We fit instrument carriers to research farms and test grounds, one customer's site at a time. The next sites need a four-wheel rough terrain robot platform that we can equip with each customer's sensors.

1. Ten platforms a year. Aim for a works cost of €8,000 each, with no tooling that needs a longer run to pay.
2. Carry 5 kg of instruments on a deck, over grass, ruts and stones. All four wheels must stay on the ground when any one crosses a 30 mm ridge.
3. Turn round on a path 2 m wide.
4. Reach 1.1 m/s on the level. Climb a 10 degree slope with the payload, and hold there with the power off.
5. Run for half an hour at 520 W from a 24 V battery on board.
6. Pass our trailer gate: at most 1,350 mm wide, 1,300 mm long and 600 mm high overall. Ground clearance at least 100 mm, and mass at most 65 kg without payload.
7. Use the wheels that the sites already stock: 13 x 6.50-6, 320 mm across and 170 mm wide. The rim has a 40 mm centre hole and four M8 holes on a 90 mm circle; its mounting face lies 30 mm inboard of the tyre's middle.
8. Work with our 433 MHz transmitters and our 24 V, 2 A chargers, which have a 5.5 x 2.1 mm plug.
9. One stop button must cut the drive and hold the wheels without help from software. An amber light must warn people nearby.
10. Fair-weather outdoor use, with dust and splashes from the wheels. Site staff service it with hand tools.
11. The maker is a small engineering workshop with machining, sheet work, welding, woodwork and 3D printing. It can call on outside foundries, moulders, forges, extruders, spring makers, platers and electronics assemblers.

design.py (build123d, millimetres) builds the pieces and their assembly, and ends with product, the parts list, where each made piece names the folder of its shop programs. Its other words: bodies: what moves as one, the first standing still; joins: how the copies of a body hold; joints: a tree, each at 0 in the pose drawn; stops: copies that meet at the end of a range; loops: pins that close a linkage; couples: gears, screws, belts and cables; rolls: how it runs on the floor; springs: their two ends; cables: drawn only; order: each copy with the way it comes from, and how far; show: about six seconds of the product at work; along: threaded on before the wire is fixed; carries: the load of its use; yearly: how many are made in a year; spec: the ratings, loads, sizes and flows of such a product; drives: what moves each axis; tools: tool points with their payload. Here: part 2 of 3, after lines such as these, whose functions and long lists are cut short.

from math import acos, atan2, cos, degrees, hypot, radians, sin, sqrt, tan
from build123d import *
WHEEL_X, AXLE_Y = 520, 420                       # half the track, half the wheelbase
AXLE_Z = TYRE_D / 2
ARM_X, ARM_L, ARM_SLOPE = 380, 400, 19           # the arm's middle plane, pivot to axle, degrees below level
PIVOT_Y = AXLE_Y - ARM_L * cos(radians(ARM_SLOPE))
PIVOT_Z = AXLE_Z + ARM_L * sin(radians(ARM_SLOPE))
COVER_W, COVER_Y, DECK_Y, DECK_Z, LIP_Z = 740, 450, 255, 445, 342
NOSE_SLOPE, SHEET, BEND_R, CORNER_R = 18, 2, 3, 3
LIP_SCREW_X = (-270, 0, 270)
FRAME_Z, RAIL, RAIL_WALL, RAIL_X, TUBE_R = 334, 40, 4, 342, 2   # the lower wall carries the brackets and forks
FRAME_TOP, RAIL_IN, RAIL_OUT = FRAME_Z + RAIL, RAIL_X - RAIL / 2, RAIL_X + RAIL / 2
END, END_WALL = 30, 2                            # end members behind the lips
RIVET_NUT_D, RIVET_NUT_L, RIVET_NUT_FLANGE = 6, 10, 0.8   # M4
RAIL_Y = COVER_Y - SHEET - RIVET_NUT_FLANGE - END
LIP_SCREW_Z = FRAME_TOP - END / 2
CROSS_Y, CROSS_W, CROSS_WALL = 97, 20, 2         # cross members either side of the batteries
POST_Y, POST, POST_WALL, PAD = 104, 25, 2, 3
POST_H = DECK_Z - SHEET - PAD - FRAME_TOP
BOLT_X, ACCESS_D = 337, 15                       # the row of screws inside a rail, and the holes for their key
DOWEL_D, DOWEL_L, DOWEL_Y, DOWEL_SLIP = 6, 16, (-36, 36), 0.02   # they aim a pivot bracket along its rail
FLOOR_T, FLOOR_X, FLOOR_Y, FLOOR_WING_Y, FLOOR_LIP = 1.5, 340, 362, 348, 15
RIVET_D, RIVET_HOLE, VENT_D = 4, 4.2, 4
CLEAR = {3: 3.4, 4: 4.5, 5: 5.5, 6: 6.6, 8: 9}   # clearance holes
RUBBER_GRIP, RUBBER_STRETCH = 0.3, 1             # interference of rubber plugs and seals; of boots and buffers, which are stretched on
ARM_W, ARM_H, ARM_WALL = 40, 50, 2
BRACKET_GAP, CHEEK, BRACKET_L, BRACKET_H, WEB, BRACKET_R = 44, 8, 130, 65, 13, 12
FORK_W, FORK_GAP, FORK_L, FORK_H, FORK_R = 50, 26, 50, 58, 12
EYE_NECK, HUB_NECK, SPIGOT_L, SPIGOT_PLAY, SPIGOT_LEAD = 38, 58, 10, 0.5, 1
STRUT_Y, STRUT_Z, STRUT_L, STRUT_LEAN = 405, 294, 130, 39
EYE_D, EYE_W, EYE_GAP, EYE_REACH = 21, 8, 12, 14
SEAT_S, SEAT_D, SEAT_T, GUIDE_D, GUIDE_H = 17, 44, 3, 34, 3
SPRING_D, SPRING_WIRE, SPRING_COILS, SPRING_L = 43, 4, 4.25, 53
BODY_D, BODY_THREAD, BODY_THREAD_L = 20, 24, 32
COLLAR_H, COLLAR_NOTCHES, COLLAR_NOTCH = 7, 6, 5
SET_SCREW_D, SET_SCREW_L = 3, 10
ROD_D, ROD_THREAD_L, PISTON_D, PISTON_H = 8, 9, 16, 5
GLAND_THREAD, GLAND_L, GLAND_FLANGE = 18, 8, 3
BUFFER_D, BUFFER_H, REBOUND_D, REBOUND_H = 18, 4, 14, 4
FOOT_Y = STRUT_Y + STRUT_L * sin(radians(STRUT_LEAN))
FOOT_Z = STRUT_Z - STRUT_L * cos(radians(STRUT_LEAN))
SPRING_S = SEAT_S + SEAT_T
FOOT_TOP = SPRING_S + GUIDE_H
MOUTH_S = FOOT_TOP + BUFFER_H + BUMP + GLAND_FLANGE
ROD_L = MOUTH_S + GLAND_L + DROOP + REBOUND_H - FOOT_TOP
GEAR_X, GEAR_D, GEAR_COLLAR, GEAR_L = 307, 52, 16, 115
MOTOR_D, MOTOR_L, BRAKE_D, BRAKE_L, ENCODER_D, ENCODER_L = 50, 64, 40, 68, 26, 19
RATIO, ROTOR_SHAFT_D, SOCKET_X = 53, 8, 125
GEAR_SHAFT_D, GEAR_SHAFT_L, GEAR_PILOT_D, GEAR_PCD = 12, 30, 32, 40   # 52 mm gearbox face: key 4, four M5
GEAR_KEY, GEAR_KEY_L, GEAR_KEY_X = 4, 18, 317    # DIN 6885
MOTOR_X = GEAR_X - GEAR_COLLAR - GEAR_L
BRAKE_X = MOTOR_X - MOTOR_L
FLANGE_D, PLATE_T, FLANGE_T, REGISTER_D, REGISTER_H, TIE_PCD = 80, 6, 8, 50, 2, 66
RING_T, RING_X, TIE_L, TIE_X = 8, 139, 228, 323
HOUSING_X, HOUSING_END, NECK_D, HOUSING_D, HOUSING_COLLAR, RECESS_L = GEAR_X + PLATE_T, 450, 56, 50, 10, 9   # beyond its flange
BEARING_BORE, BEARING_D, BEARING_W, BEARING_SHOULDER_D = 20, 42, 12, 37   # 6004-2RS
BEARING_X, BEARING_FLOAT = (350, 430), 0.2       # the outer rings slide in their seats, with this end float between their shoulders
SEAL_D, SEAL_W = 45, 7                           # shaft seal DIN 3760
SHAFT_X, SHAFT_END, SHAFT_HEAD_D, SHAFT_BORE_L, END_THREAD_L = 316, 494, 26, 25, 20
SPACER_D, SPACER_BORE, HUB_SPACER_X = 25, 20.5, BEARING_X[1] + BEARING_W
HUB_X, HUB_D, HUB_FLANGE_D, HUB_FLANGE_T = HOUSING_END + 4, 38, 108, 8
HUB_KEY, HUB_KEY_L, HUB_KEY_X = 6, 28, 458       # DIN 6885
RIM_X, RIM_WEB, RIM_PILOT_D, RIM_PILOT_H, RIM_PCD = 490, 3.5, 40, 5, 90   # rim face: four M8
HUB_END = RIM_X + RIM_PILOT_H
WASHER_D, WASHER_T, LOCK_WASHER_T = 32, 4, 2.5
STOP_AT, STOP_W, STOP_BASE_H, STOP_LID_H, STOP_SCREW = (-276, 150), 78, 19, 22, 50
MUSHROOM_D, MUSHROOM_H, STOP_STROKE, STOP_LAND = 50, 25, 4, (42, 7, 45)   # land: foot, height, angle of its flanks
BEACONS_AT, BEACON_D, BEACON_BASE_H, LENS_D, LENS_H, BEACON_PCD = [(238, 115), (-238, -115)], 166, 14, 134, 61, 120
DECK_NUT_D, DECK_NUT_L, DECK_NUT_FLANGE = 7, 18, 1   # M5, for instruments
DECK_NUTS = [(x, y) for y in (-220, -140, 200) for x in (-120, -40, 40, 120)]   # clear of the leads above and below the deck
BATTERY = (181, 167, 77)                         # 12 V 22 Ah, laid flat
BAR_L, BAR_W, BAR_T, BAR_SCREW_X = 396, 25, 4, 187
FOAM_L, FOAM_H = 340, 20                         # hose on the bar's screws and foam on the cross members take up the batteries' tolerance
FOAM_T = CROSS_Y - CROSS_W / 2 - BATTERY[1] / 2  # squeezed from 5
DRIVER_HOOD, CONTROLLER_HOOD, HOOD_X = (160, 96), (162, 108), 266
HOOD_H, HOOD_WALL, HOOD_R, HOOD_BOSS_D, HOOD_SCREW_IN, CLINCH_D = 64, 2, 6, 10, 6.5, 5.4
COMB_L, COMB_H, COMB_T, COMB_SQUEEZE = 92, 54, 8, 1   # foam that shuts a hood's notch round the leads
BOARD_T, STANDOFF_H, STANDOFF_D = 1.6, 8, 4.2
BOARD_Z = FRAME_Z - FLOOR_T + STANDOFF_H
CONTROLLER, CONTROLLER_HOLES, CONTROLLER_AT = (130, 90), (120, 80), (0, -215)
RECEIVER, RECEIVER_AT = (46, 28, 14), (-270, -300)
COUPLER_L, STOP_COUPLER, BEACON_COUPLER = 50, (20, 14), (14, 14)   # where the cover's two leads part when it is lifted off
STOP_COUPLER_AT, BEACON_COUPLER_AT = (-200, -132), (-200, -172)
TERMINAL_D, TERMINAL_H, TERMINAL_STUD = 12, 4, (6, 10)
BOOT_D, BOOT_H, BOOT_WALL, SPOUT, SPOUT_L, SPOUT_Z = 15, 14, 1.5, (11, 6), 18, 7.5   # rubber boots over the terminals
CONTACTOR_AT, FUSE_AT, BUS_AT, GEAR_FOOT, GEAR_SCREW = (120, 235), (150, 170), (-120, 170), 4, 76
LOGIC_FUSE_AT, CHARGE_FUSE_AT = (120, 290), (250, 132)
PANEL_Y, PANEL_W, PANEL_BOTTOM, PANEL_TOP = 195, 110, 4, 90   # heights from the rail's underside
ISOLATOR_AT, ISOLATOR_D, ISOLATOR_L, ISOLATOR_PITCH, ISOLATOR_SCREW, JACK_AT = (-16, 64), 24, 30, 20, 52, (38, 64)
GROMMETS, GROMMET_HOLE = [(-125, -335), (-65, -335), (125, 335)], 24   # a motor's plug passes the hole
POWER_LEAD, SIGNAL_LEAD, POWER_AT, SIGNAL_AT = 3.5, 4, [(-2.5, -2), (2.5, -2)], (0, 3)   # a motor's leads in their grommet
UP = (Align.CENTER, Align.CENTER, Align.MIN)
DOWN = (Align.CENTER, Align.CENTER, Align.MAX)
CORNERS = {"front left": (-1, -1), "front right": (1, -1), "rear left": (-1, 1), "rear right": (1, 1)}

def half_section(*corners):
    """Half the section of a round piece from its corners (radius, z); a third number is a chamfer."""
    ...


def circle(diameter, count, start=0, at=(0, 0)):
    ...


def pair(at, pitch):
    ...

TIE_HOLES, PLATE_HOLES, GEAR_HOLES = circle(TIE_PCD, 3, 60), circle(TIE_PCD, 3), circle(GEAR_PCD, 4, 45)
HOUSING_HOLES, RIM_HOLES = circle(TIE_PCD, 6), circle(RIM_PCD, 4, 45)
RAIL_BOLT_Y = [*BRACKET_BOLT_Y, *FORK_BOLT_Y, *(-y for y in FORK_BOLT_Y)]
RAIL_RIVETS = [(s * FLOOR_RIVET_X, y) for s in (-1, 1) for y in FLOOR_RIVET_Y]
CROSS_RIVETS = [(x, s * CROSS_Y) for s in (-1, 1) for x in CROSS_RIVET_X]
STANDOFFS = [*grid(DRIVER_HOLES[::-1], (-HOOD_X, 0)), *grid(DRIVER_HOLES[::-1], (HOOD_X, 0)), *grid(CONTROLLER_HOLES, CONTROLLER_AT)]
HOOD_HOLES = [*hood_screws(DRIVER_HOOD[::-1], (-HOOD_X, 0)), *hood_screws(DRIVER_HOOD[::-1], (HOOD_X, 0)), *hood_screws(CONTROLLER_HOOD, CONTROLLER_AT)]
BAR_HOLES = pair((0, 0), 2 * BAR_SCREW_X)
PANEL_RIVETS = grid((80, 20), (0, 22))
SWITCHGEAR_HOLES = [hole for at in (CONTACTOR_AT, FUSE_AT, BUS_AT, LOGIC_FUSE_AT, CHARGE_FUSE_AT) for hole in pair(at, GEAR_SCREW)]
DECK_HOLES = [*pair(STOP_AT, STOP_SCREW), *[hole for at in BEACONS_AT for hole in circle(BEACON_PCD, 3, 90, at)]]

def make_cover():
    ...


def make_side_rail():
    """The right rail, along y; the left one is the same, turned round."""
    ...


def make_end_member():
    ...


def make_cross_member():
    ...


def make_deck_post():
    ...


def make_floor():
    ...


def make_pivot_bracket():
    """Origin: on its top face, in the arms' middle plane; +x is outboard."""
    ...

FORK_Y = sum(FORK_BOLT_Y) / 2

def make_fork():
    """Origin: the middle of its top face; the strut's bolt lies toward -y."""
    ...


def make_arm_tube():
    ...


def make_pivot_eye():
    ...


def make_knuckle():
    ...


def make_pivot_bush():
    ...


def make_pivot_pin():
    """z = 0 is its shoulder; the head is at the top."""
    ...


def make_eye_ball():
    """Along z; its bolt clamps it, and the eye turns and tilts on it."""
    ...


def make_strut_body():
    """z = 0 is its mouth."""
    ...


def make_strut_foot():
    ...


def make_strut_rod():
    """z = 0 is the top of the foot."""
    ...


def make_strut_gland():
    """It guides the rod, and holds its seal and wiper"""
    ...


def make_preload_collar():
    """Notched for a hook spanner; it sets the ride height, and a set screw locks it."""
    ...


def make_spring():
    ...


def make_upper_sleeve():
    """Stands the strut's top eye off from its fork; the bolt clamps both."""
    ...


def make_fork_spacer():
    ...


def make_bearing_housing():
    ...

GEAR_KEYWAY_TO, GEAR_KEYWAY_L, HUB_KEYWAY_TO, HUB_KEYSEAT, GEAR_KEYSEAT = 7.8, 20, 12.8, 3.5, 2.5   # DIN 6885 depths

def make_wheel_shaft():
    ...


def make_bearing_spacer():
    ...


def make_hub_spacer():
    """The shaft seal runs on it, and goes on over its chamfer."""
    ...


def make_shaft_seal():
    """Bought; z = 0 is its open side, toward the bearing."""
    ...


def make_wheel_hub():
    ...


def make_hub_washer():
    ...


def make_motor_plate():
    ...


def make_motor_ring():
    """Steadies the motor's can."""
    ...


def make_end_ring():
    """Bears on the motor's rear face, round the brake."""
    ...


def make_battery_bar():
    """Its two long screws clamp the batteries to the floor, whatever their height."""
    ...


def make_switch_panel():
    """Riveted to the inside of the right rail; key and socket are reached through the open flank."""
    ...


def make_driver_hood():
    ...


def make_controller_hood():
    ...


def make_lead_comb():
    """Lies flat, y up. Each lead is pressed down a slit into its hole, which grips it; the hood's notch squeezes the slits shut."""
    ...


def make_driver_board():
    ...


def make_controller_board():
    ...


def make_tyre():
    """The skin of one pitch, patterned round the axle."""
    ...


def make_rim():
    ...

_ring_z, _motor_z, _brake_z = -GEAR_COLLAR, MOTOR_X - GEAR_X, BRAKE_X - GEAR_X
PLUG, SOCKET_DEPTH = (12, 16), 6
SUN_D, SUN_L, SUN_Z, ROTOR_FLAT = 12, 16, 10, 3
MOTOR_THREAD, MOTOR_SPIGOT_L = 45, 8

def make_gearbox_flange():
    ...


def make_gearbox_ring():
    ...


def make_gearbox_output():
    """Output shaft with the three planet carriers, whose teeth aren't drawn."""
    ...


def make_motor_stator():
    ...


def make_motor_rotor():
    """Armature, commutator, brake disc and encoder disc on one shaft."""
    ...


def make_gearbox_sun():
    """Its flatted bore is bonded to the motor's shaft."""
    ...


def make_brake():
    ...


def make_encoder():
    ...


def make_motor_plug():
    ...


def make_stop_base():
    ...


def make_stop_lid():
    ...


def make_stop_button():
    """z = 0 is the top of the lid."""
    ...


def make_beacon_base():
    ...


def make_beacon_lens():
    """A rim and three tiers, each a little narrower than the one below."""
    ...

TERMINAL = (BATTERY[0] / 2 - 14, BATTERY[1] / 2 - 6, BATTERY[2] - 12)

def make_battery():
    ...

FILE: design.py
def make_footed(body, studs):
    """A housing on a foot with two screw holes, and terminal studs on top."""
    with BuildPart() as unit:
        with BuildSketch():
            SlotCenterToCenter(GEAR_SCREW, 18)
            with Locations(*pair((0, 0), GEAR_SCREW)):
                Circle(CLEAR[5] / 2, mode=Mode.SUBTRACT)
        extrude(amount=GEAR_FOOT)
        with BuildSketch():
            RectangleRounded(*body[:2], 5)
        extrude(amount=body[2])
        with Locations(*[(x, y, body[2]) for x, y in studs]):
            Cylinder(TERMINAL_D / 2, TERMINAL_H, align=UP)
            Cylinder(TERMINAL_STUD[0] / 2, TERMINAL_STUD[1], align=UP)
    return unit.part


CONTACTOR, FUSE_BOX, BRANCH_FUSE, BUS_BAR, STUD_PITCH = (56, 48, 46), (58, 30, 26), (50, 20, 18), (58, 22, 16), 32


def make_contactor():
    return make_footed(CONTACTOR, pair((0, 8), STUD_PITCH))


def make_fuse_box():
    return make_footed(FUSE_BOX, pair((0, 0), STUD_PITCH))


def make_branch_fuse():
    return make_footed(BRANCH_FUSE, pair((0, 0), STUD_PITCH))


def make_bus_bar():
    return make_footed(BUS_BAR, [(0, 0), *pair((0, 0), STUD_PITCH)])


def make_stud_boot():
    """It grips a terminal's collar; the leads leave by its spout, along x."""
    with BuildPart() as boot:
        Cylinder(BOOT_D / 2, BOOT_H, align=UP)
        chamfer(boot.edges().sort_by(Axis.Z)[-1], 1)
        for wall, mode in ((BOOT_WALL, Mode.ADD), (0, Mode.SUBTRACT)):
            with BuildSketch(Plane.YZ), Locations((0, SPOUT_Z)):
                RectangleRounded(SPOUT[0] + 2 * wall, SPOUT[1] + 2 * wall, 2 + wall)
            extrude(amount=SPOUT_L, mode=mode)
        Cylinder((TERMINAL_D - RUBBER_STRETCH) / 2, BOOT_H - BOOT_WALL, align=UP, mode=Mode.SUBTRACT)
    return boot.part


def make_battery_boot():
    """It stretches along +y over a battery's lug."""
    with BuildPart() as boot:
        with BuildSketch(Plane.XZ.offset(TERMINAL_D / 2)):
            RectangleRounded(TERMINAL_D + 2 * BOOT_WALL, 8 + 2 * BOOT_WALL, BOOT_WALL)
            with Locations((0, -2.5)):
                Rectangle(TERMINAL_D - RUBBER_STRETCH, 3 - RUBBER_GRIP, mode=Mode.SUBTRACT)
        extrude(amount=-TERMINAL_D / 2 - SPOUT_L)
        Box(TERMINAL_D, SPOUT_L, 8, align=(Align.CENTER, Align.MIN, Align.CENTER), mode=Mode.SUBTRACT)
    return boot.part


def make_coupler(section):
    """Both halves of a sealed plug, mated, along x."""
    with BuildPart() as coupler:
        Box(COUPLER_L, *section, align=UP)
        fillet(coupler.edges().filter_by(Axis.X), 3)
        with Locations((0, 0, section[1])):
            Box(16, 6, 3, align=UP)                   # latch
    return coupler.part


def make_isolator():
    """z = 0 is the panel's inner face."""
    with BuildPart() as isolator:
        with BuildSketch():
            SlotCenterToCenter(ISOLATOR_SCREW, 14)
            with Locations(*pair((0, 0), ISOLATOR_SCREW)):
                Circle(CLEAR[5] / 2, mode=Mode.SUBTRACT)
        extrude(amount=-GEAR_FOOT)
        Cylinder(19, ISOLATOR_L, align=DOWN)
        Cylinder(ISOLATOR_D / 2, 14, align=UP)
        Cylinder(12.1 / 2, 14, align=UP, mode=Mode.SUBTRACT)
        with Locations(*[(x, y, -ISOLATOR_L) for x, y in pair((0, 0), ISOLATOR_PITCH)]):
            Cylinder(TERMINAL_D / 2, TERMINAL_H, align=DOWN)
            Cylinder(TERMINAL_STUD[0] / 2, TERMINAL_STUD[1], align=DOWN)
    return isolator.part


def make_isolator_key():
    with BuildPart() as key:
        Cylinder(12 / 2, 18, align=UP)
        with BuildSketch(Plane.XY.offset(14.1)):
            SlotOverall(40, 12)
        extrude(amount=16)
    return key.part


def make_charge_socket():
    with BuildPart() as socket:
        revolve(half_section((0, -13), (3.25, -13), (3.25, -8), (4, -8), (4, 0), (5, 0), (5, 2), (2.8, 2), (2.8, -7), (1, -7), (1, 0), (0, 0)), Axis.Z)
    return socket.part


def make_receiver():
    with BuildPart() as receiver:
        Box(*RECEIVER, align=UP)
        fillet(receiver.edges().filter_by(Axis.Z), 3)
    return receiver.part


def make_grommet():
    """It grips each lead, and so takes the pull off the boards' plugs; the slit through which they go in isn't drawn"""
    groove = GROMMET_HOLE / 2
    with BuildPart() as grommet:
        revolve(half_section((0, -4), (groove - 0.5, -4), (groove + 0.6, -1), (groove + 0.6, 0), (groove, 0), (groove, FLOOR_T), (groove + 3, FLOOR_T),
                             (groove + 3, FLOOR_T + 2, 1), (0, FLOOR_T + 2)), Axis.Z)
        with Locations(*POWER_AT):
            Hole(POWER_LEAD / 2)
        with Locations(SIGNAL_AT):
            Hole(SIGNAL_LEAD / 2)
    return grommet.part


CLIP_EYE_Z, SHEATH_D = 9, 8


def make_cable_clip():
    """Its foot sticks on a hood's roof, and its eye grips a cable that runs along y."""
    with BuildPart() as clip:
        Box(20, 20, 2, align=UP)
        with BuildSketch(Plane.XZ):
            Rectangle(6, CLIP_EYE_Z, align=(Align.CENTER, Align.MIN))
            with Locations((0, CLIP_EYE_Z)):
                Circle(SHEATH_D / 2 + 1.5)
                Circle(SHEATH_D / 2, mode=Mode.SUBTRACT)
        extrude(amount=3, both=True)
    return clip.part


CABLE_TIE_AT, CABLE_TIE_W, CABLE_TIE_T, THIN_WIRE = 220, 4.8, 1.2, 1.8   # from the axle along the rear left arm
TIED_SHEATH, TIED_WIRES = (ARM_H / 2 + SHEATH_D / 2, SHEATH_D / 2), (ARM_H / 2 + 1.5 * THIN_WIRE, -1.5 * THIN_WIRE)   # side by side on the arm's back


def make_cable_tie():
    """Drawn tight round an arm, along x, and round the leads that lie on it."""
    with BuildPart() as tie:
        with BuildSketch(mode=Mode.PRIVATE) as bundle:
            RectangleRounded(ARM_H, ARM_W, TUBE_R)
            for at, d in ((TIED_SHEATH, SHEATH_D), (TIED_WIRES, 3 * THIN_WIRE)):
                with Locations(at):
                    Circle(d / 2)
            make_hull()
        with BuildSketch(Plane.YZ):
            offset(bundle.sketch, CABLE_TIE_T)
            add(bundle.sketch, mode=Mode.SUBTRACT)
        extrude(amount=CABLE_TIE_W / 2, both=True)
        with Locations((0, 0, -ARM_W / 2)):
            Box(8, 7, 6, align=DOWN)                  # head
    return tie.part


def make_battery_foam():
    with BuildPart() as foam:
        Box(FOAM_L, FOAM_T, FOAM_H)
    return foam.part


def make_post_pad():
    with BuildPart() as pad:
        Box(POST, POST, PAD, align=UP)
        plug = POST - 2 * POST_WALL + RUBBER_GRIP
        Box(plug, plug, 12, align=DOWN)
    return pad.part


# ======== Bought: standard parts
FLATS = {5: 8, 8: 13, 10: 16}


def make_screw(d, length, head_d, head_h, edge):
    """A round head with its socket; edge is the radius of the head's top."""
    with BuildPart() as screw:
        Cylinder(head_d / 2, head_h, align=UP)
        fillet(screw.edges().sort_by(Axis.Z)[-1], edge)
        with BuildSketch(Plane.XY.offset(head_h)):
            RegularPolygon(0.42 * d if edge < d / 5 else 0.34 * d, 6)
        extrude(amount=-0.55 * head_h, mode=Mode.SUBTRACT)
        Cylinder(d / 2, length, align=DOWN)
    return screw.part


def make_cap_screw(d, length):
    return make_screw(d, length, {4: 7, 5: 8.5, 8: 13}[d], d, d / 10)


def make_button_screw(d, length):
    return make_screw(d, length, 1.9 * d, 0.55 * d, 0.45 * d)


def make_hex_bolt(length):
    with BuildPart() as bolt:
        with BuildSketch():
            RegularPolygon(FLATS[8] / 2, 6, major_radius=False)
        extrude(amount=5.3)
        Cylinder(8 / 2, length, align=DOWN)
    return bolt.part


STUD_L = 25


def make_wheel_stud():
    with BuildPart() as stud:
        revolve(half_section((0, -STUD_L), (8 / 2, -STUD_L, 0.8), (8 / 2, 1 - HUB_FLANGE_T), (CLEAR[8] / 2 + 0.04, 2 - HUB_FLANGE_T), (CLEAR[8] / 2 + 0.04, 0),
                             (7, 0), (7, 3, 1), (0, 3)), Axis.Z)
    return stud.part


def make_nut(d, height, insert=0):
    with BuildPart() as nut:
        with BuildSketch():
            RegularPolygon(FLATS[d] / 2, 6, major_radius=False)
        extrude(amount=height)
        if insert:
            Cylinder(0.45 * FLATS[d], height + insert, align=UP)
        Hole(d / 2)
    return nut.part


def make_annulus(bore, outside, height):
    with BuildPart() as annulus:
        Cylinder(outside / 2, height, align=UP)
        Hole(bore / 2)
    return annulus.part


def make_threaded_rod(d, length):
    with BuildPart() as rod:
        Cylinder(d / 2, length, align=DOWN)
    return rod.part


def make_dowel():
    with BuildPart() as dowel:
        Cylinder(DOWEL_D / 2, DOWEL_L, align=UP)
        chamfer(dowel.edges().filter_by(GeomType.CIRCLE), 0.6)
    return dowel.part


def make_clinch_nut():
    with BuildPart() as nut:
        revolve(half_section((2, -0.9), (CLINCH_D / 2, -0.9), (CLINCH_D / 2, 0), (3.95, 0), (3.95, 2), (2, 2)), Axis.Z)
    return nut.part


def make_rivet(grip):
    head, height = 3.5, 2.4
    with BuildPart() as rivet:
        revolve(half_section((0, height), (head, height, 1.8), (head, 0), (RIVET_D / 2, 0), (RIVET_D / 2, -grip), (head, -grip),
                             (head, -grip - height, 1.8), (0, -grip - height)), Axis.Z)
    return rivet.part


def make_rivet_nut():
    """Knurled body; the bulge that setting raises behind the wall isn't drawn"""
    body = (RIVET_NUT_D + 0.08) / 2
    with BuildPart() as nut:
        revolve(half_section((2, RIVET_NUT_FLANGE), (4.5, RIVET_NUT_FLANGE), (4.5, 0), (body, 0), (body, -RIVET_NUT_L, 0.4), (2, -RIVET_NUT_L)), Axis.Z)
    return nut.part


def make_deck_nut():
    """Its closed end keeps water and dust out of the body"""
    body = (DECK_NUT_D + 0.08) / 2
    with BuildPart() as nut:
        revolve(half_section((2.5, DECK_NUT_FLANGE), (5, DECK_NUT_FLANGE), (5, 0), (body, 0), (body, -DECK_NUT_L, 0.4), (0, -DECK_NUT_L),
                             (0, 2 - DECK_NUT_L), (2.5, 2 - DECK_NUT_L)), Axis.Z)
    return nut.part


def make_key(width, length):
    with BuildPart() as key:
        with BuildSketch(Plane.YZ):
            with Locations((0, length / 2)):
                SlotOverall(length, width, rotation=90)
        extrude(amount=width)
    return key.part


# ======== Places
def to_pivot(end):
    return Vector(0, -end * cos(radians(ARM_SLOPE)), sin(radians(ARM_SLOPE)))


def arm_place(side, end):
    return Plane((side * ARM_X, end * AXLE_Y, AXLE_Z), to_pivot(end), (-end, 0, 0)).location


def axle_place(side, end):
    """z outboard, from the robot's middle plane; x toward the pivot."""
    return Plane((0, end * AXLE_Y, AXLE_Z), to_pivot(end), (side, 0, 0)).location


def drive_place(side, end):
    """The same, turned so that the motor's socket looks up."""
    return axle_place(side, end) * Rot(0, 0, 180 * (side == end))


def strut_way(end):
    return Vector(0, -end * sin(radians(STRUT_LEAN)), cos(radians(STRUT_LEAN)))


def strut_place(side, end):
    return Plane((side * ARM_X, end * FOOT_Y, FOOT_Z), (1, 0, 0), strut_way(end)).location


def across(y, z):
    """For each corner, the line along x through that point; z outboard, from the robot's middle plane."""
    return [Plane((0, end * y, z), (0, 1, 0), (side, 0, 0)).location for side, end in CORNERS.values()]


ARMS, AXLES, DRIVES, STRUTS = ([place(*corner) for corner in CORNERS.values()] for place in (arm_place, axle_place, drive_place, strut_place))
PIVOTS, TOP_EYES, LOW_EYES = across(PIVOT_Y, PIVOT_Z), across(STRUT_Y, STRUT_Z), across(FOOT_Y, FOOT_Z)
SIDES, ENDS = [Rot(0, 0, 180), Rot(0, 0, 0)], [Rot(0, 0, 0), Rot(0, 0, 180)]   # left, right; front, rear
HOODS = [side * Pos(HOOD_X, 0, 0) * Rot(0, 0, -90) for side in SIDES]
PANEL = Pos(RAIL_IN, PANEL_Y, FRAME_Z) * Plane.YZ.location
PLUGS = [drive * Pos(0, MOTOR_D / 2 - SOCKET_DEPTH, SOCKET_X) * Rot(-90, 0, 0) for drive in DRIVES]
COLLARS = [strut_place(side, end) * Pos(0, 0, SPRING_S + SPRING_L) * Rot(0, 0, 90 * end) for side, end in CORNERS.values()]
FLIP = Rot(180, 0, 0)
RIVET_GRIPS = {"Rail rivet": FLOOR_T + RAIL_WALL, "Cross rivet": FLOOR_T + CROSS_WALL, "Panel rivet": SHEET + RAIL_WALL}
FLOOR_Z, BRACKET_IN, NUT_H = FRAME_Z - FLOOR_T, ARM_X - BRACKET_GAP / 2, 4.7
COMBS = {name: hood * Pos(0, (HOOD_WALL - size[1]) / 2, FRAME_Z) * Rot(90, 0, 0) for name, hood, size in (   # z points out of the hood
    ("left", HOODS[0], DRIVER_HOOD), ("right", HOODS[1], DRIVER_HOOD),
    ("front", Pos(*CONTROLLER_AT) * ENDS[0], CONTROLLER_HOOD), ("rear", Pos(*CONTROLLER_AT) * ENDS[1], CONTROLLER_HOOD))}
CLIP = Pos(-HOOD_X - 20, 40, FRAME_Z + HOOD_H) * Rot(0, 0, 90)
CABLE_TIE = arm_place(*CORNERS["rear left"]) * Pos(CABLE_TIE_AT, 0, 0)
FLAGS = [Pos(x + s * TERMINAL[0], TERMINAL[1], FRAME_Z + TERMINAL[2] + 1) for x, _ in pair((0, 0), BATTERY[0]) for s in (-1, 1)]


def stud(at, body, x, turn, y=0):
    """The foot of a terminal, turned so that its leads leave along x."""
    return Pos(at[0] + x * STUD_PITCH / 2, at[1] + y, FRAME_Z + body[2]) * Rot(0, 0, turn)


STUDS = {  # name: the copy that it stands on, and its place
    "fuse in": ("Fuse box-1", stud(FUSE_AT, FUSE_BOX, -1, -90)), "fuse out": ("Fuse box-1", stud(FUSE_AT, FUSE_BOX, 1, 0)),
    "contactor in": ("Contactor-1", stud(CONTACTOR_AT, CONTACTOR, 1, 0, 8)), "contactor out": ("Contactor-1", stud(CONTACTOR_AT, CONTACTOR, -1, -90, 8)),
    "logic in": ("Branch fuse-1", stud(LOGIC_FUSE_AT, BRANCH_FUSE, 1, 0)), "logic out": ("Branch fuse-1", stud(LOGIC_FUSE_AT, BRANCH_FUSE, -1, 180)),
    "charge in": ("Branch fuse-2", stud(CHARGE_FUSE_AT, BRANCH_FUSE, -1, 180)), "charge out": ("Branch fuse-2", stud(CHARGE_FUSE_AT, BRANCH_FUSE, 1, 90)),
    **{name: ("Bus bar-1", stud(BUS_AT, BUS_BAR, x, turn)) for name, x, turn in (("bus left", -1, -90), ("bus middle", 0, -90), ("bus right", 1, 0))},
    **{name: ("Isolator-1", PANEL * Pos(x, y, -SHEET - ISOLATOR_L) * FLIP * Rot(0, 0, 90))
       for name, (x, y) in zip(("isolator in", "isolator out"), pair(ISOLATOR_AT, ISOLATOR_PITCH))},
}


def along(places, *stations, holes=((0, 0),), flip=False):
    """At each of the places: each station along z, and there each hole of the pattern."""
    return [place * Pos(x, y, z) * (FLIP if flip else Location()) for place in places for z in stations for x, y in holes]


def level(z, holes, flip=False):
    return along([Location()], z, holes=holes, flip=flip)


if __name__ == "__main__":
    rail, end_member, cross_member, post, pad = make_side_rail(), make_end_member(), make_cross_member(), make_deck_post(), make_post_pad()
    bracket, fork, arm_tube, pivot_eye, knuckle = make_pivot_bracket(), make_fork(), make_arm_tube(), make_pivot_eye(), make_knuckle()
    bush, pin, housing, shaft, hub = make_pivot_bush(), make_pivot_pin(), make_bearing_housing(), make_wheel_shaft(), make_wheel_hub()
    bearing_spacer, hub_spacer, hub_washer, plate = make_bearing_spacer(), make_hub_spacer(), make_hub_washer(), make_motor_plate()
    motor_ring, end_ring, tie_rod, tyre, rim = make_motor_ring(), make_end_ring(), make_threaded_rod(5, TIE_L), make_tyre(), make_rim()
    gear_flange, gear_ring, gear_output, sun = make_gearbox_flange(), make_gearbox_ring(), make_gearbox_output(), make_gearbox_sun()
    stator, rotor, brake, encoder, plug = make_motor_stator(), make_motor_rotor(), make_brake(), make_encoder(), make_motor_plug()
    strut_body, strut_foot, strut_rod, gland = make_strut_body(), make_strut_foot(), make_strut_rod(), make_strut_gland()
    collar, spring, ball, upper_sleeve, fork_spacer = make_preload_collar(), make_spring(), make_eye_ball(), make_upper_sleeve(), make_fork_spacer()
    buffer, rebound = make_annulus(ROD_D - RUBBER_STRETCH, BUFFER_D, BUFFER_H), make_annulus(ROD_D - RUBBER_STRETCH, REBOUND_D, REBOUND_H)
    seal, dowel, comb, clinch_nut, stud_boot, battery_boot = make_shaft_seal(), make_dowel(), make_lead_comb(), make_clinch_nut(), make_stud_boot(), make_battery_boot()
    battery, hood, driver, grommet = make_battery(), make_driver_hood(), make_driver_board(), make_grommet()
    inner_ring, outer_ring = make_annulus(BEARING_BORE, 27, BEARING_W), make_annulus(27.2, BEARING_D, BEARING_W)
    hub_key, gear_key, standoff = make_key(HUB_KEY, HUB_KEY_L), make_key(GEAR_KEY, GEAR_KEY_L), make_annulus(3, STANDOFF_D, STANDOFF_H)
    m8x16, m8x55, m5x16, m5x50, m4x70 = (make_cap_screw(*size) for size in ((8, 16), (8, 55), (5, 16), (5, 50), (4, 70)))
    m4x10, m5x16_button, m3x6 = make_button_screw(4, 10), make_button_screw(5, 16), make_screw(3, 6, 5.6, 2.4, 1.2)
    m4x12, m5x90, set_screw = make_button_screw(4, 12), make_cap_screw(5, 90), make_threaded_rod(SET_SCREW_D, SET_SCREW_L)
    rail_rivet, cross_rivet, panel_rivet = (make_rivet(grip) for grip in RIVET_GRIPS.values())
    rivet_nut, lock_washer, branch_fuse = make_rivet_nut(), make_annulus(8.7, 13.5, LOCK_WASHER_T), make_branch_fuse()
    beacon_base, beacon_lens, deck_nut = make_beacon_base(), make_beacon_lens(), make_deck_nut()
    lip_holes = [end * Pos(x, 0, LIP_SCREW_Z) * Rot(90, 0, 0) for end in ENDS for x in LIP_SCREW_X]
    hub_bolt, strut_bolt, wheel_stud = make_hex_bolt(20), make_hex_bolt(90), make_wheel_stud()
    m5_nut, m5_lock, m8_lock, m10_lock = make_nut(5, NUT_H), make_nut(5, NUT_H, 1.5), make_nut(8, 6.8, 2.4), make_nut(10, 8.4, 3)
    m8_washer, m10_washer = make_annulus(8.4, 16, 1.6), make_annulus(10.5, 20, 2)
    foam, bar_sleeve = make_battery_foam(), make_annulus(5 - RUBBER_GRIP, 2 * (BAR_SCREW_X - BATTERY[0]), BATTERY[2])
    posts = [(side * RAIL_X, end * POST_Y) for side, end in CORNERS.values()]
    isolator_holes = pair(ISOLATOR_AT, ISOLATOR_SCREW)

    assembly = Compound(children=[
        *[side * Pos(RAIL_X, 0, FRAME_Z + RAIL / 2) * rail for side in SIDES],  # Side rail
        *[end * Pos(0, -RAIL_Y - END / 2, LIP_SCREW_Z) * end_member for end in ENDS],  # End member
        *[end * Pos(0, -CROSS_Y, FRAME_Z + RAIL / 2) * cross_member for end in ENDS],  # Cross member
        *[p * post for p in level(FRAME_TOP, posts)],  # Deck post
        *[p * pad for p in level(FRAME_TOP + POST_H, posts)],  # Post pad
        *[side * Pos(ARM_X, 0, FRAME_Z) * bracket for side in SIDES],  # Pivot bracket
        *[p * dowel for p in along(SIDES, FRAME_Z - WEB, holes=[(BOLT_X, y) for y in DOWEL_Y])],  # Bracket dowel
        *[Pos(side * BOLT_X, end * FORK_Y, FRAME_Z) * ENDS[end > 0] * fork for side, end in CORNERS.values()],  # Fork
        *[p * m8x16 for p in along(SIDES, FRAME_Z + RAIL_WALL, holes=[(BOLT_X, y) for y in RAIL_BOLT_Y])],  # Rail screw
        Pos(0, 0, FLOOR_Z) * make_floor(),  # Floor-1
        *[p * rail_rivet for p in level(FLOOR_Z, RAIL_RIVETS, flip=True)],  # Rail rivet
        *[p * cross_rivet for p in level(FLOOR_Z, CROSS_RIVETS, flip=True)],  # Cross rivet
        *[p * grommet for p in level(FLOOR_Z, GROMMETS)],  # Grommet
        Pos(0, 0, 0) * make_cover(),  # Cover-1
        *[p * rivet_nut for p in along(lip_holes, RAIL_Y + END)],  # Rivet nut
        *[p * m4x12 for p in along(lip_holes, COVER_Y)],  # Cover screw
        Pos(*STOP_AT, DECK_Z) * make_stop_base(),  # Stop base-1
        Pos(*STOP_AT, DECK_Z + STOP_BASE_H) * make_stop_lid(),  # Stop lid-1
        Pos(*STOP_AT, DECK_Z + STOP_BASE_H + STOP_LID_H) * make_stop_button(),  # Stop button-1
        *[p * deck_nut for p in level(DECK_Z, DECK_NUTS)],  # Deck nut
        *[p * beacon_base for p in level(DECK_Z, BEACONS_AT)],  # Beacon base
        *[p * beacon_lens for p in level(DECK_Z + BEACON_BASE_H, BEACONS_AT)],  # Beacon lens
        *[p * m4x10 for p in level(DECK_Z - SHEET, DECK_HOLES, flip=True)],  # Deck screw

        *[p * Pos(HUB_NECK, 0, 0) * arm_tube for p in ARMS],  # Arm tube
        *[p * Pos(ARM_L, 0, 0) * pivot_eye for p in ARMS],  # Pivot eye
        *[p * knuckle for p in ARMS],  # Knuckle
        *[p * Pos(ARM_L, 0, 0) * turn * Pos(0, 0, ARM_W / 2) * bush for p in ARMS for turn in (Location(), FLIP)],  # Pivot bush
        *[p * pin for p in along(PIVOTS, BRACKET_IN)],  # Pivot pin
        *[p * m10_washer for p in along(PIVOTS, BRACKET_IN - CHEEK, flip=True)],  # Pivot washer
        *[p * m10_lock for p in along(PIVOTS, BRACKET_IN - CHEEK - 2, flip=True)],  # Pivot nut

        *[p * housing for p in along(AXLES, HOUSING_X)],  # Bearing housing
        *[p * m5x50 for p in along(AXLES, ARM_X + ARM_W / 2, holes=HOUSING_HOLES)],  # Housing screw
        *[p * outer_ring for p in along(AXLES, *BEARING_X)],  # Bearing outer ring
        *[p * inner_ring for p in along(AXLES, *BEARING_X)],  # Bearing inner ring
        *[p * bearing_spacer for p in along(AXLES, BEARING_X[0] + BEARING_W)],  # Bearing spacer
        *[p * shaft for p in along(DRIVES, SHAFT_X)],  # Wheel shaft
        *[p * hub_spacer for p in along(DRIVES, HUB_SPACER_X)],  # Hub spacer
        *[p * seal for p in along(AXLES, HOUSING_END - SEAL_W)],  # Shaft seal
        *[p * Pos(BEARING_BORE / 2 - HUB_KEYSEAT, 0, HUB_KEY_X) * hub_key for p in DRIVES],  # Hub key
        *[p * hub for p in along(DRIVES, HUB_X)],  # Wheel hub
        *[p * hub_washer for p in along(DRIVES, HUB_END)],  # Hub washer
        *[p * lock_washer for p in along(DRIVES, HUB_END + WASHER_T)],  # Lock washer
        *[p * hub_bolt for p in along(DRIVES, HUB_END + WASHER_T + LOCK_WASHER_T)],  # Hub bolt
        *[p * rim for p in along(DRIVES, WHEEL_X)],  # Rim
        *[Pos(side * WHEEL_X, end * AXLE_Y, AXLE_Z) * Rot(0, 90, 0) * tyre for side, end in CORNERS.values()],  # Tyre
        *[p * wheel_stud for p in along(DRIVES, RIM_X - HUB_FLANGE_T, holes=RIM_HOLES, flip=True)],  # Wheel stud
        *[p * m8_lock for p in along(DRIVES, RIM_X + RIM_WEB, holes=RIM_HOLES)],  # Wheel nut

        *[p * plate for p in along(AXLES, GEAR_X)],  # Motor plate
        *[p * gear_flange for p in along(DRIVES, GEAR_X)],  # Gearbox flange
        *[p * gear_ring for p in along(DRIVES, GEAR_X)],  # Gearbox ring
        *[p * gear_output for p in along(DRIVES, GEAR_X)],  # Gearbox output
        *[p * sun for p in along(DRIVES, MOTOR_X + SUN_Z)],  # Gearbox sun
        *[p * stator for p in along(DRIVES, GEAR_X)],  # Motor stator
        *[p * rotor for p in along(DRIVES, GEAR_X)],  # Motor rotor
        *[p * brake for p in along(DRIVES, GEAR_X)],  # Brake
        *[p * encoder for p in along(DRIVES, GEAR_X)],  # Encoder
        *[p * plug for p in PLUGS],  # Motor plug
        *[p * Pos(GEAR_SHAFT_D / 2 - GEAR_KEYSEAT, 0, GEAR_KEY_X) * gear_key for p in DRIVES],  # Gearbox key
        *[p * m5x16 for p in along(AXLES, HOUSING_X + REGISTER_H, holes=GEAR_HOLES)],  # Gearbox screw
        *[p * m5x16 for p in along(AXLES, GEAR_X, holes=PLATE_HOLES, flip=True)],  # Plate screw
        *[p * tie_rod for p in along(AXLES, TIE_X, holes=TIE_HOLES)],  # Tie rod
        *[p * Rot(0, 0, 30) * m5_nut for p in along(AXLES, GEAR_X - NUT_H, RING_X + RING_T, RING_X - NUT_H, holes=TIE_HOLES)],  # Tie nut
        *[p * Rot(0, 0, 30) * m5_lock for p in along(AXLES, BRAKE_X - RING_T, holes=TIE_HOLES, flip=True)],  # End nut
        *[p * motor_ring for p in along(AXLES, RING_X)],  # Motor ring
        *[p * end_ring for p in along(AXLES, BRAKE_X - RING_T)],  # End ring

        *[p * strut_foot for p in STRUTS],  # Strut foot
        *[p * strut_rod for p in along(STRUTS, FOOT_TOP)],  # Strut rod
        *[p * buffer for p in along(STRUTS, FOOT_TOP)],  # Buffer
        *[p * rebound for p in along(STRUTS, FOOT_TOP + ROD_L - REBOUND_H)],  # Rebound buffer
        *[p * gland for p in along(STRUTS, MOUTH_S)],  # Strut gland
        *[p * strut_body for p in along(STRUTS, MOUTH_S)],  # Strut body
        *[p * collar for p in COLLARS],  # Preload collar
        *[p * Plane.YZ.location * Pos(0, COLLAR_H / 2, BODY_THREAD / 2 + SET_SCREW_L) * set_screw for p in COLLARS],  # Collar screw
        *[p * spring for p in along(STRUTS, SPRING_S)],  # Spring
        *[p * ball for p in along(TOP_EYES, ARM_X)],  # Upper ball
        *[p * upper_sleeve for p in along(TOP_EYES, RAIL_OUT)],  # Upper sleeve
        *[p * fork_spacer for p in along(TOP_EYES, BOLT_X - FORK_GAP / 2)],  # Fork spacer
        *[p * m8_washer for p in along(TOP_EYES, ARM_X + EYE_GAP / 2)],  # Upper washer
        *[p * strut_bolt for p in along(TOP_EYES, ARM_X + EYE_GAP / 2 + 1.6)],  # Upper bolt
        *[p * m8_lock for p in along(TOP_EYES, BOLT_X - FORK_W / 2, flip=True)],  # Upper nut
        *[p * ball for p in along(LOW_EYES, ARM_X)],  # Lower ball
        *[p * m8x55 for p in along(LOW_EYES, ARM_X + ARM_W / 2)],  # Lower bolt
        *[p * m8_lock for p in along(LOW_EYES, ARM_X - ARM_W / 2, flip=True)],  # Lower nut

        *[p * battery for p in level(FRAME_Z, pair((0, 0), BATTERY[0]))],  # Battery
        *[end * Pos(0, -(BATTERY[1] + FOAM_T) / 2, FRAME_Z + FOAM_H / 2 + 2 * TUBE_R) * foam for end in ENDS],  # Battery foam
        *[p * bar_sleeve for p in level(FRAME_Z, BAR_HOLES)],  # Bar sleeve
        Pos(0, 0, FRAME_Z + BATTERY[2]) * make_battery_bar(),  # Battery bar-1
        *[p * m5x90 for p in level(FRAME_Z + BATTERY[2] + BAR_T, BAR_HOLES)],  # Bar screw
        *[p * m5_lock for p in level(FLOOR_Z, BAR_HOLES, flip=True)],  # Bar nut
        *[p * standoff for p in level(FLOOR_Z, STANDOFFS)],  # Standoff
        *[p * driver for p in along(HOODS, BOARD_Z)],  # Driver board
        Pos(*CONTROLLER_AT, BOARD_Z) * make_controller_board(),  # Controller board-1
        *[p * m3x6 for p in level(BOARD_Z + BOARD_T, STANDOFFS)],  # Board screw
        *[p * hood for p in along(HOODS, FRAME_Z)],  # Driver hood
        Pos(*CONTROLLER_AT, FRAME_Z) * make_controller_hood(),  # Controller hood-1

        *[p * comb for p in along(COMBS.values(), -COMB_T / 2)],  # Lead comb
        *[p * clinch_nut for p in level(FLOOR_Z, HOOD_HOLES, flip=True)],  # Hood nut
        *[p * m4x70 for p in level(FRAME_Z + HOOD_H, HOOD_HOLES)],  # Hood screw
        CLIP * make_cable_clip(),  # Cable clip-1
        CABLE_TIE * make_cable_tie(),  # Cable tie-1
        Pos(*STOP_COUPLER_AT, FRAME_Z) * make_coupler(STOP_COUPLER),  # Stop coupler-1
        Pos(*BEACON_COUPLER_AT, FRAME_Z) * make_coupler(BEACON_COUPLER),  # Beacon coupler-1
        *[p * stud_boot for _, p in STUDS.values()],  # Stud boot
        *[p * battery_boot for p in FLAGS],  # Battery boot
        Pos(*RECEIVER_AT, FRAME_Z) * make_receiver(),  # Receiver-1
        Pos(*CONTACTOR_AT, FRAME_Z) * make_contactor(),  # Contactor-1
        Pos(*FUSE_AT, FRAME_Z) * make_fuse_box(),  # Fuse box-1
        Pos(*BUS_AT, FRAME_Z) * make_bus_bar(),  # Bus bar-1
        *[p * branch_fuse for p in level(FRAME_Z, [LOGIC_FUSE_AT, CHARGE_FUSE_AT])],  # Branch fuse
        PANEL * Pos(0, 0, -SHEET) * make_switch_panel(),  # Switch panel-1
        *[p * panel_rivet for p in along([PANEL], -SHEET, holes=PANEL_RIVETS, flip=True)],  # Panel rivet
        PANEL * Pos(*ISOLATOR_AT, -SHEET) * make_isolator(),  # Isolator-1
        PANEL * Pos(*ISOLATOR_AT, -SHEET) * make_isolator_key(),  # Isolator key-1
        PANEL * Pos(*JACK_AT) * make_charge_socket(),  # Charge socket-1
        PANEL * Pos(*JACK_AT, -SHEET - 4) * make_nut(8, 4),  # Socket nut-1
        *[p * m5x16_button for p in level(FLOOR_Z, SWITCHGEAR_HOLES, flip=True) + along([PANEL], 0, holes=isolator_holes)],  # Mounting screw
        *[p * m5_lock for p in level(FRAME_Z + GEAR_FOOT, SWITCHGEAR_HOLES) + along([PANEL], -SHEET - GEAR_FOOT, holes=isolator_holes, flip=True)],  # Mounting nut
    ])


# ======== Product
def made(name, material, finish, *threads):
    return {name: {"folder": name.lower().replace(" ", "_"), "material": material, "finish": finish, **({"threads": list(threads)} if threads else {})}}


def bought(name, what, finish=None, **more):
    return {name: {"bought": what, **({"finish": finish} if finish else {}), **more}}


def thread(male, d, pitch, start, stop, at=(0, 0)):
    return {"male": male, "d": d, "pitch": pitch, "from": [*at, start], "to": [*at, stop]}


def copies(name, first, last=None):
    return [f"{name}-{k}" for k in range(first, (last or first) + 1)]


def of_corner(k, *names):
    """The copies that belong to corner k; (name, n) where a corner has n of them."""
    return [copy for name, n in (item if isinstance(item, tuple) else (item, 1) for item in names) for copy in copies(name, k * n + 1, k * n + n)]


def put(names, way=None, travel=None):
    return {"put": [names] if isinstance(names, str) else names, **({"from": list(way), "travel": travel} if way is not None else {})}


ALU, SHEET_ALU, STAINLESS, BRONZE = "aluminium 6061-T6", "aluminium 5052-H32", "stainless steel 303", "phosphor bronze"
GEARBOX = "planetary gearbox 52 mm, three stages, 53:1, 30 N m"
MOTOR = "DC motor 24 V 100 W 4000 rpm, with holding brake 0.4 N m 24 V 6 W and encoder 5 V"
WHEEL = "wheel 13x6.50-6, 320 x 170 as inflated: knobby tubeless tyre on a steel rim"
STOP = "emergency stop switch in a box, 22 mm, latching, normally closed, 24 V 6 A"
BEACON = "amber LED beacon 24 V 6 W"
DAMPER = "sealed oil damper for a coil-over, 140 between ball eyes 8, stroke 32, 250 N s/m, with bump and rebound buffers"
BEARING = "sealed ball bearing 6004-2RS C3, 20 x 42 x 12"
ISOLATOR = "battery isolator switch 24 V 100 A"

pieces = {
    **made("Cover", SHEET_ALU, "aluminium"), **made("Floor", SHEET_ALU, "aluminium"),
    **made("Side rail", ALU, "aluminium"), **made("End member", ALU, "aluminium"), **made("Cross member", ALU, "aluminium"),
    **made("Deck post", ALU, "aluminium"), **made("Pivot bracket", ALU, "aluminium"), **made("Fork", ALU, "aluminium"),
    **made("Arm tube", ALU, "aluminium"), **made("Pivot eye", ALU, "aluminium"), **made("Knuckle", ALU, "aluminium"),
    **made("Pivot bush", BRONZE, "bronze"), **made("Pivot pin", STAINLESS, "stainless steel"),
    **made("Bearing housing", ALU, "aluminium"), **made("Wheel shaft", "steel C45", "zinc steel"),
    **made("Bearing spacer", ALU, "aluminium"), **made("Hub spacer", STAINLESS, "stainless steel"),
    **made("Wheel hub", ALU, "aluminium"), **made("Hub washer", STAINLESS, "stainless steel"), **made("Motor plate", ALU, "aluminium"),
    **made("Motor ring", "acetal (POM)", "black plastic"), **made("End ring", "acetal (POM)", "black plastic"),
    **made("Spring", "stainless steel 304", "stainless steel"),
    **made("Upper sleeve", STAINLESS, "stainless steel"), **made("Fork spacer", STAINLESS, "stainless steel"),
    **made("Battery bar", ALU, "aluminium"), **made("Switch panel", SHEET_ALU, "aluminium"), **made("Driver hood", "PA12", "black plastic"),
    **made("Controller hood", "PA12", "black plastic"), **made("Lead comb", "foam", "black rubber"),   # closed-cell EPDM foam
    **made("Driver board", "FR4", "green"), **made("Controller board", "FR4", "green"),

    **bought("Tyre", WHEEL, "#3a3c3c rubber", material="rubber NR", grams=1700), **bought("Rim", WHEEL, "black paint", material="steel DC01", grams=1000),
    **bought("Strut body", DAMPER, "chrome", material="steel C45", grams=110,
             threads=[thread(True, BODY_THREAD, 1, 0, BODY_THREAD_L), thread(False, GLAND_THREAD, 1, 0, GLAND_L)]),
    **bought("Strut gland", DAMPER, "aluminium", material=ALU, grams=7, threads=[thread(True, GLAND_THREAD, 1, 0, GLAND_L)]),
    **bought("Strut rod", DAMPER, "chrome", material="hardened shaft steel", grams=32, threads=[thread(True, ROD_D, 1, 0, -ROD_THREAD_L)]),
    **bought("Strut foot", DAMPER, "aluminium", material=ALU, grams=26, threads=[thread(False, ROD_D, 1, FOOT_TOP, FOOT_TOP - ROD_THREAD_L)]),
    **bought("Buffer", DAMPER, "black rubber", material="rubber NR", grams=1), **bought("Rebound buffer", DAMPER, "black rubber", material="rubber NBR", grams=1),
    **bought("Upper ball", DAMPER, "steel", material="bearing steel 100Cr6", grams=10), **bought("Lower ball", DAMPER, "steel", material="bearing steel 100Cr6", grams=10),
    **bought("Preload collar", "spring collar M24x1, supplied with the damper", "aluminium", material=ALU, grams=23,
             threads=[thread(False, BODY_THREAD, 1, -GUIDE_H, COLLAR_H),
                      {"male": False, "d": SET_SCREW_D, "pitch": 0.5, "from": [BODY_THREAD / 2, 0, COLLAR_H / 2], "to": [SEAT_D / 2, 0, COLLAR_H / 2]}]),
    **bought("Gearbox flange", GEARBOX, "blackened steel", grams=190, threads=[thread(False, 5, 0.8, 0, -10, at) for at in GEAR_HOLES]),
    **bought("Gearbox ring", GEARBOX, "#b5ad9c paint", grams=400, threads=[thread(False, MOTOR_THREAD, 1, _motor_z, _motor_z + MOTOR_SPIGOT_L + 2)]),
    **bought("Gearbox output", GEARBOX, "steel", grams=420), **bought("Gearbox sun", GEARBOX, "steel", grams=10),
    **bought("Motor stator", MOTOR, "black paint", grams=370, threads=[thread(True, MOTOR_THREAD, 1, _motor_z, _motor_z + MOTOR_SPIGOT_L)]),
    **bought("Motor rotor", MOTOR, "copper", grams=180),
    **bought("Brake", MOTOR, "black paint", grams=160), **bought("Encoder", MOTOR, "brass", grams=20),
    **bought("Motor plug", "keyed 8-pole plug, 2 x 15 A and 6 signal contacts", "black plastic", material="PA6", grams=10),
    **bought("Stop base", STOP, "black plastic", material="PC", grams=60, threads=[thread(False, 4, 0.7, 0, 9, at) for at in pair((0, 0), STOP_SCREW)]),
    **bought("Stop lid", STOP, "#e6c619 plastic", material="PC", grams=75), **bought("Stop button", STOP, "#b8282c plastic", material="PC", grams=20),
    **bought("Beacon base", BEACON, "black plastic", material="ABS", grams=220, threads=[thread(False, 4, 0.7, 0, 11, at) for at in circle(BEACON_PCD, 3, 90)]),
    **bought("Beacon lens", BEACON, "#e07a14 plastic", material="PC", grams=130),
    **bought("Battery", "sealed lead battery 12 V 22 Ah, 181 x 77 x 167, rated 260 W for half an hour", "black plastic", grams=6000),
    **bought("Contactor", "DC contactor 80 A, coil 24 V 4 W", "black plastic", grams=250),
    **bought("Fuse box", "fuse holder with MIDI fuse 40 A 32 V", "black plastic", grams=60),
    **bought("Branch fuse", "fuse holder with blade fuse 5 A 32 V", "black plastic", grams=25),
    **bought("Bus bar", "terminal bus bar 100 A, three studs", "black plastic", grams=60),
    **bought("Isolator", ISOLATOR, "black plastic", grams=90), **bought("Isolator key", ISOLATOR, "#b8282c plastic", grams=10),
    **bought("Receiver", "radio receiver 433 MHz 5 V with serial output and wire aerial", "black plastic", material="ABS", grams=15),
    **bought("Charge socket", "JACK 5.5x2.1"), **bought("Socket nut", "ISO4035 M8x1"),
    **bought("Grommet", "slit strain-relief grommet for three leads, hole 24", "black rubber", material="rubber EPDM", grams=3),
    **bought("Cable clip", "self-adhesive cable clip 8 mm", "black plastic", material="PA6", grams=1),
    **bought("Cable tie", "cable tie 4.8 x 250, weatherproof", "black plastic", material="PA6", grams=1.5),
    **bought("Battery foam", "self-adhesive foam strip 20 x 5", "black rubber", material="foam", grams=4),
    **bought("Bar sleeve", "rubber hose 4.7 x 12, cut to length", "black rubber", material="rubber EPDM", grams=8),
    **bought("Post pad", "ribbed tube plug 25 x 25", "black rubber", material="rubber EPDM", grams=6),
    **bought("Stud boot", "terminal boot for an M6 stud", "black rubber", material="rubber EPDM", grams=2),
    **bought("Battery boot", "terminal boot for a battery flag", "black rubber", material="rubber EPDM", grams=2),
    **bought("Stop coupler", "sealed keyed connector pair, 3 poles, 10 A", "black plastic", material="PA6", grams=12),
    **bought("Beacon coupler", "sealed keyed connector pair, 2 poles, 10 A", "black plastic", material="PA6", grams=9),
    **bought("Bearing inner ring", BEARING, "steel", material="bearing steel 100Cr6", grams=22),
    **bought("Bearing outer ring", BEARING, "steel", material="bearing steel 100Cr6", grams=47),
    **bought("Shaft seal", "radial shaft seal with dust lip, DIN 3760 AS 25 x 45 x 7", "black rubber", material="rubber NBR", grams=12),
    **bought("Bracket dowel", f"ISO2338 {DOWEL_D}x{DOWEL_L}"),
    **bought("Wheel stud", "serrated press-in wheel stud M8x25", "zinc steel", material="bolt steel 23MnB4", threads=[thread(True, 8, 1.25, 1 - HUB_FLANGE_T, -STUD_L)]),
    **bought("Lock washer", "wedge-lock washer pair DIN 25201 M8", "zinc steel", material="steel C45"),
    **bought("Rivet nut", "knurled blind rivet nut M4", "zinc steel", material="cold-heading steel C10C", threads=[thread(False, 4, 0.7, -3, -RIVET_NUT_L)]),
    **bought("Deck nut", "closed-end blind rivet nut M5", "zinc steel", material="cold-heading steel C10C", threads=[thread(False, 5, 0.8, -8, 2 - DECK_NUT_L)]),
    **bought("Hub key", "parallel key DIN 6885 A 6x6x28", "steel", material="steel C45"),
    **bought("Gearbox key", "parallel key DIN 6885 A 4x4x18", "steel", material="steel C45"),
    **{name: {"bought": f"RIVET {RIVET_D}x{grip:g}", "finish": "aluminium"} for name, grip in RIVET_GRIPS.items()},
    # The collar screw has a soft tip. Threads without a lock nut or lock washer get medium thread locker
    **{name: {"bought": what, "finish": "zinc steel"} for what, names in {
        "ISO4762 M8x16": ["Rail screw"], "ISO4762 M8x55": ["Lower bolt"], "ISO4762 M5x16": ["Gearbox screw", "Plate screw"],
        "ISO4762 M5x50": ["Housing screw"], "ISO7380 M4x10": ["Deck screw"], "ISO7380 M5x16": ["Mounting screw"],
        "ISO7045 M3x6": ["Board screw"], "ISO7380 M4x12": ["Cover screw"], "ISO4762 M5x90": ["Bar screw"], "ISO4026 M3x10": ["Collar screw"], "ISO4762 M4x70": ["Hood screw"],
        "ISO4017 M8x20": ["Hub bolt"], "ISO4017 M8x90": ["Upper bolt"], f"ROD M5x{TIE_L}": ["Tie rod"],
        "ISO4032 M5": ["Tie nut"], "ISO7040 M5": ["End nut", "Bar nut", "Mounting nut"], "ISO7040 M8": ["Wheel nut", "Upper nut", "Lower nut"],
        "ISO7040 M10": ["Pivot nut"], "ISO7089 M8": ["Upper washer"], "ISO7089 M10": ["Pivot washer"], "STANDOFF M3x8": ["Standoff"], "CLINCH M4": ["Hood nut"],
    }.items() for name in names},
}

bodies = {"frame": ["Side rail-1"], "stop button": ["Stop button-1"], "isolator key": ["Isolator key-1"]}
joints = [
    {"name": "stop", "type": "slide", "on": "frame", "moves": "stop button", "at": [*STOP_AT, DECK_Z + STOP_BASE_H + STOP_LID_H], "axis": [0, 0, -1],
     "range": [0, STOP_STROKE], "holds_by": ["Stop button-1", "Stop lid-1"]},
    {"name": "isolator", "type": "hinge", "on": "frame", "moves": "isolator key", "at": (PANEL * Pos(*ISOLATOR_AT)).position, "axis": [1, 0, 0],
     "range": [0, 90], "holds_by": ["Isolator key-1", "Isolator-1"]},
]
joins = [  # all welds are TIG fillets
    *[[f"{member}-{k}", f"Side rail-{side}", "weld"] for member in ("End member", "Cross member") for k in (1, 2) for side in (1, 2)],
    *[[f"Deck post-{k + 1}", f"Side rail-{k % 2 + 1}", "weld"] for k in range(4)],
    *[[f"Post pad-{k}", f"Deck post-{k}", "press"] for k in range(1, 5)],
    *[[dowel, f"Pivot bracket-{k // 2 + 1}", "press"] for k, dowel in enumerate(copies("Bracket dowel", 1, 4))],
    *[[clinched, "Floor-1", "press"] for clinched in copies("Standoff", 1, len(STANDOFFS)) + copies("Hood nut", 1, len(HOOD_HOLES))],
    *[[f"Stud boot-{k}", unit, "press"] for k, (unit, _) in enumerate(STUDS.values(), 1)],
    *[[f"Battery boot-{k + 1}", f"Battery-{k // 2 + 1}", "press"] for k in range(len(FLAGS))],
    *[[comb, "Floor-1", "glue"] for comb in copies("Lead comb", 1, len(COMBS))],
    *[[grommet, "Floor-1", "snap"] for grommet in copies("Grommet", 1, len(GROMMETS))],
    *[[nut, f"End member-{k // 3 + 1}", "press"] for k, nut in enumerate(copies("Rivet nut", 1, 6))],   # upset in their holes
    *[[nut, "Cover-1", "press"] for nut in copies("Deck nut", 1, len(DECK_NUTS))],   # likewise
    *[[f"Battery foam-{k}", f"Cross member-{k}", "glue"] for k in (1, 2)], *[[f"Bar sleeve-{k}", f"Bar screw-{k}", "press"] for k in (1, 2)],
    # by adhesive foam pads, which aren't drawn
    *[[unit, "Floor-1", "glue"] for unit in ("Receiver-1", "Stop coupler-1", "Beacon coupler-1")], ["Cable clip-1", "Driver hood-1", "glue"],
]
stops, loops, couples, springs, drives = [], [], [], [], []
ABOVE, BELOW, RIGHT, BACK = Vector(0, 0, 1), Vector(0, 0, -1), Vector(1, 0, 0), Vector(0, 1, 0)
order = [
    put("Side rail-1"), put(copies("Cross member", 1, 2), RIGHT, 20), put("Side rail-2", RIGHT, 20),
    put(copies("End member", 1, 2), ABOVE, 50), put(copies("Deck post", 1, 4), ABOVE, 20),
    put(copies("Rivet nut", 1, 3), -BACK, 15), put(copies("Rivet nut", 4, 6), BACK, 15),
    put(copies("Post pad", 1, 4), ABOVE, 20), put(copies("Fork", 1, 4), BELOW, 20),
    *[step for k in (1, 2) for step in (
        {"group": f"bracket {k}", "steps": [put(f"Pivot bracket-{k}"), put(copies("Bracket dowel", 2 * k - 1, 2 * k), ABOVE, 20)]}, put(f"@bracket {k}", BELOW, 20))],
    put(copies("Rail screw", 1, 2 * len(RAIL_BOLT_Y)), ABOVE, 60),
    {"group": "switches", "steps": [
        put("Switch panel-1"), put(["Isolator-1"], -RIGHT, 40), put("Isolator key-1", RIGHT, 20), put(copies("Mounting screw", 11, 12), RIGHT, 20),
        put(copies("Mounting nut", 11, 12), -RIGHT, 20), put("Charge socket-1", RIGHT, 20), put("Socket nut-1", -RIGHT, 20)]},
    put("@switches", ABOVE, 60), put(copies("Panel rivet", 1, len(PANEL_RIVETS)), -RIGHT, 15),
    {"group": "floor", "steps": [
        put("Floor-1"), put(copies("Standoff", 1, len(STANDOFFS)) + copies("Hood nut", 1, len(HOOD_HOLES)), BELOW, 12),
        put(copies("Grommet", 1, len(GROMMETS)), ABOVE, 10),
        put(["Driver board-1", "Driver board-2", "Controller board-1"], ABOVE, 20), put(copies("Board screw", 1, len(STANDOFFS)), ABOVE, 12),
        put(copies("Lead comb", 1, len(COMBS)), ABOVE, 20),
        put(["Stop coupler-1", "Beacon coupler-1", "Receiver-1", "Contactor-1", "Fuse box-1", "Bus bar-1", *copies("Branch fuse", 1, 2)], ABOVE, 20),
        put(copies("Mounting screw", 1, 10), BELOW, 20), put(copies("Mounting nut", 1, 10), ABOVE, 20)]},
    put("@floor", BELOW, 120), put(copies("Rail rivet", 1, len(RAIL_RIVETS)) + copies("Cross rivet", 1, len(CROSS_RIVETS)), BELOW, 15),
]
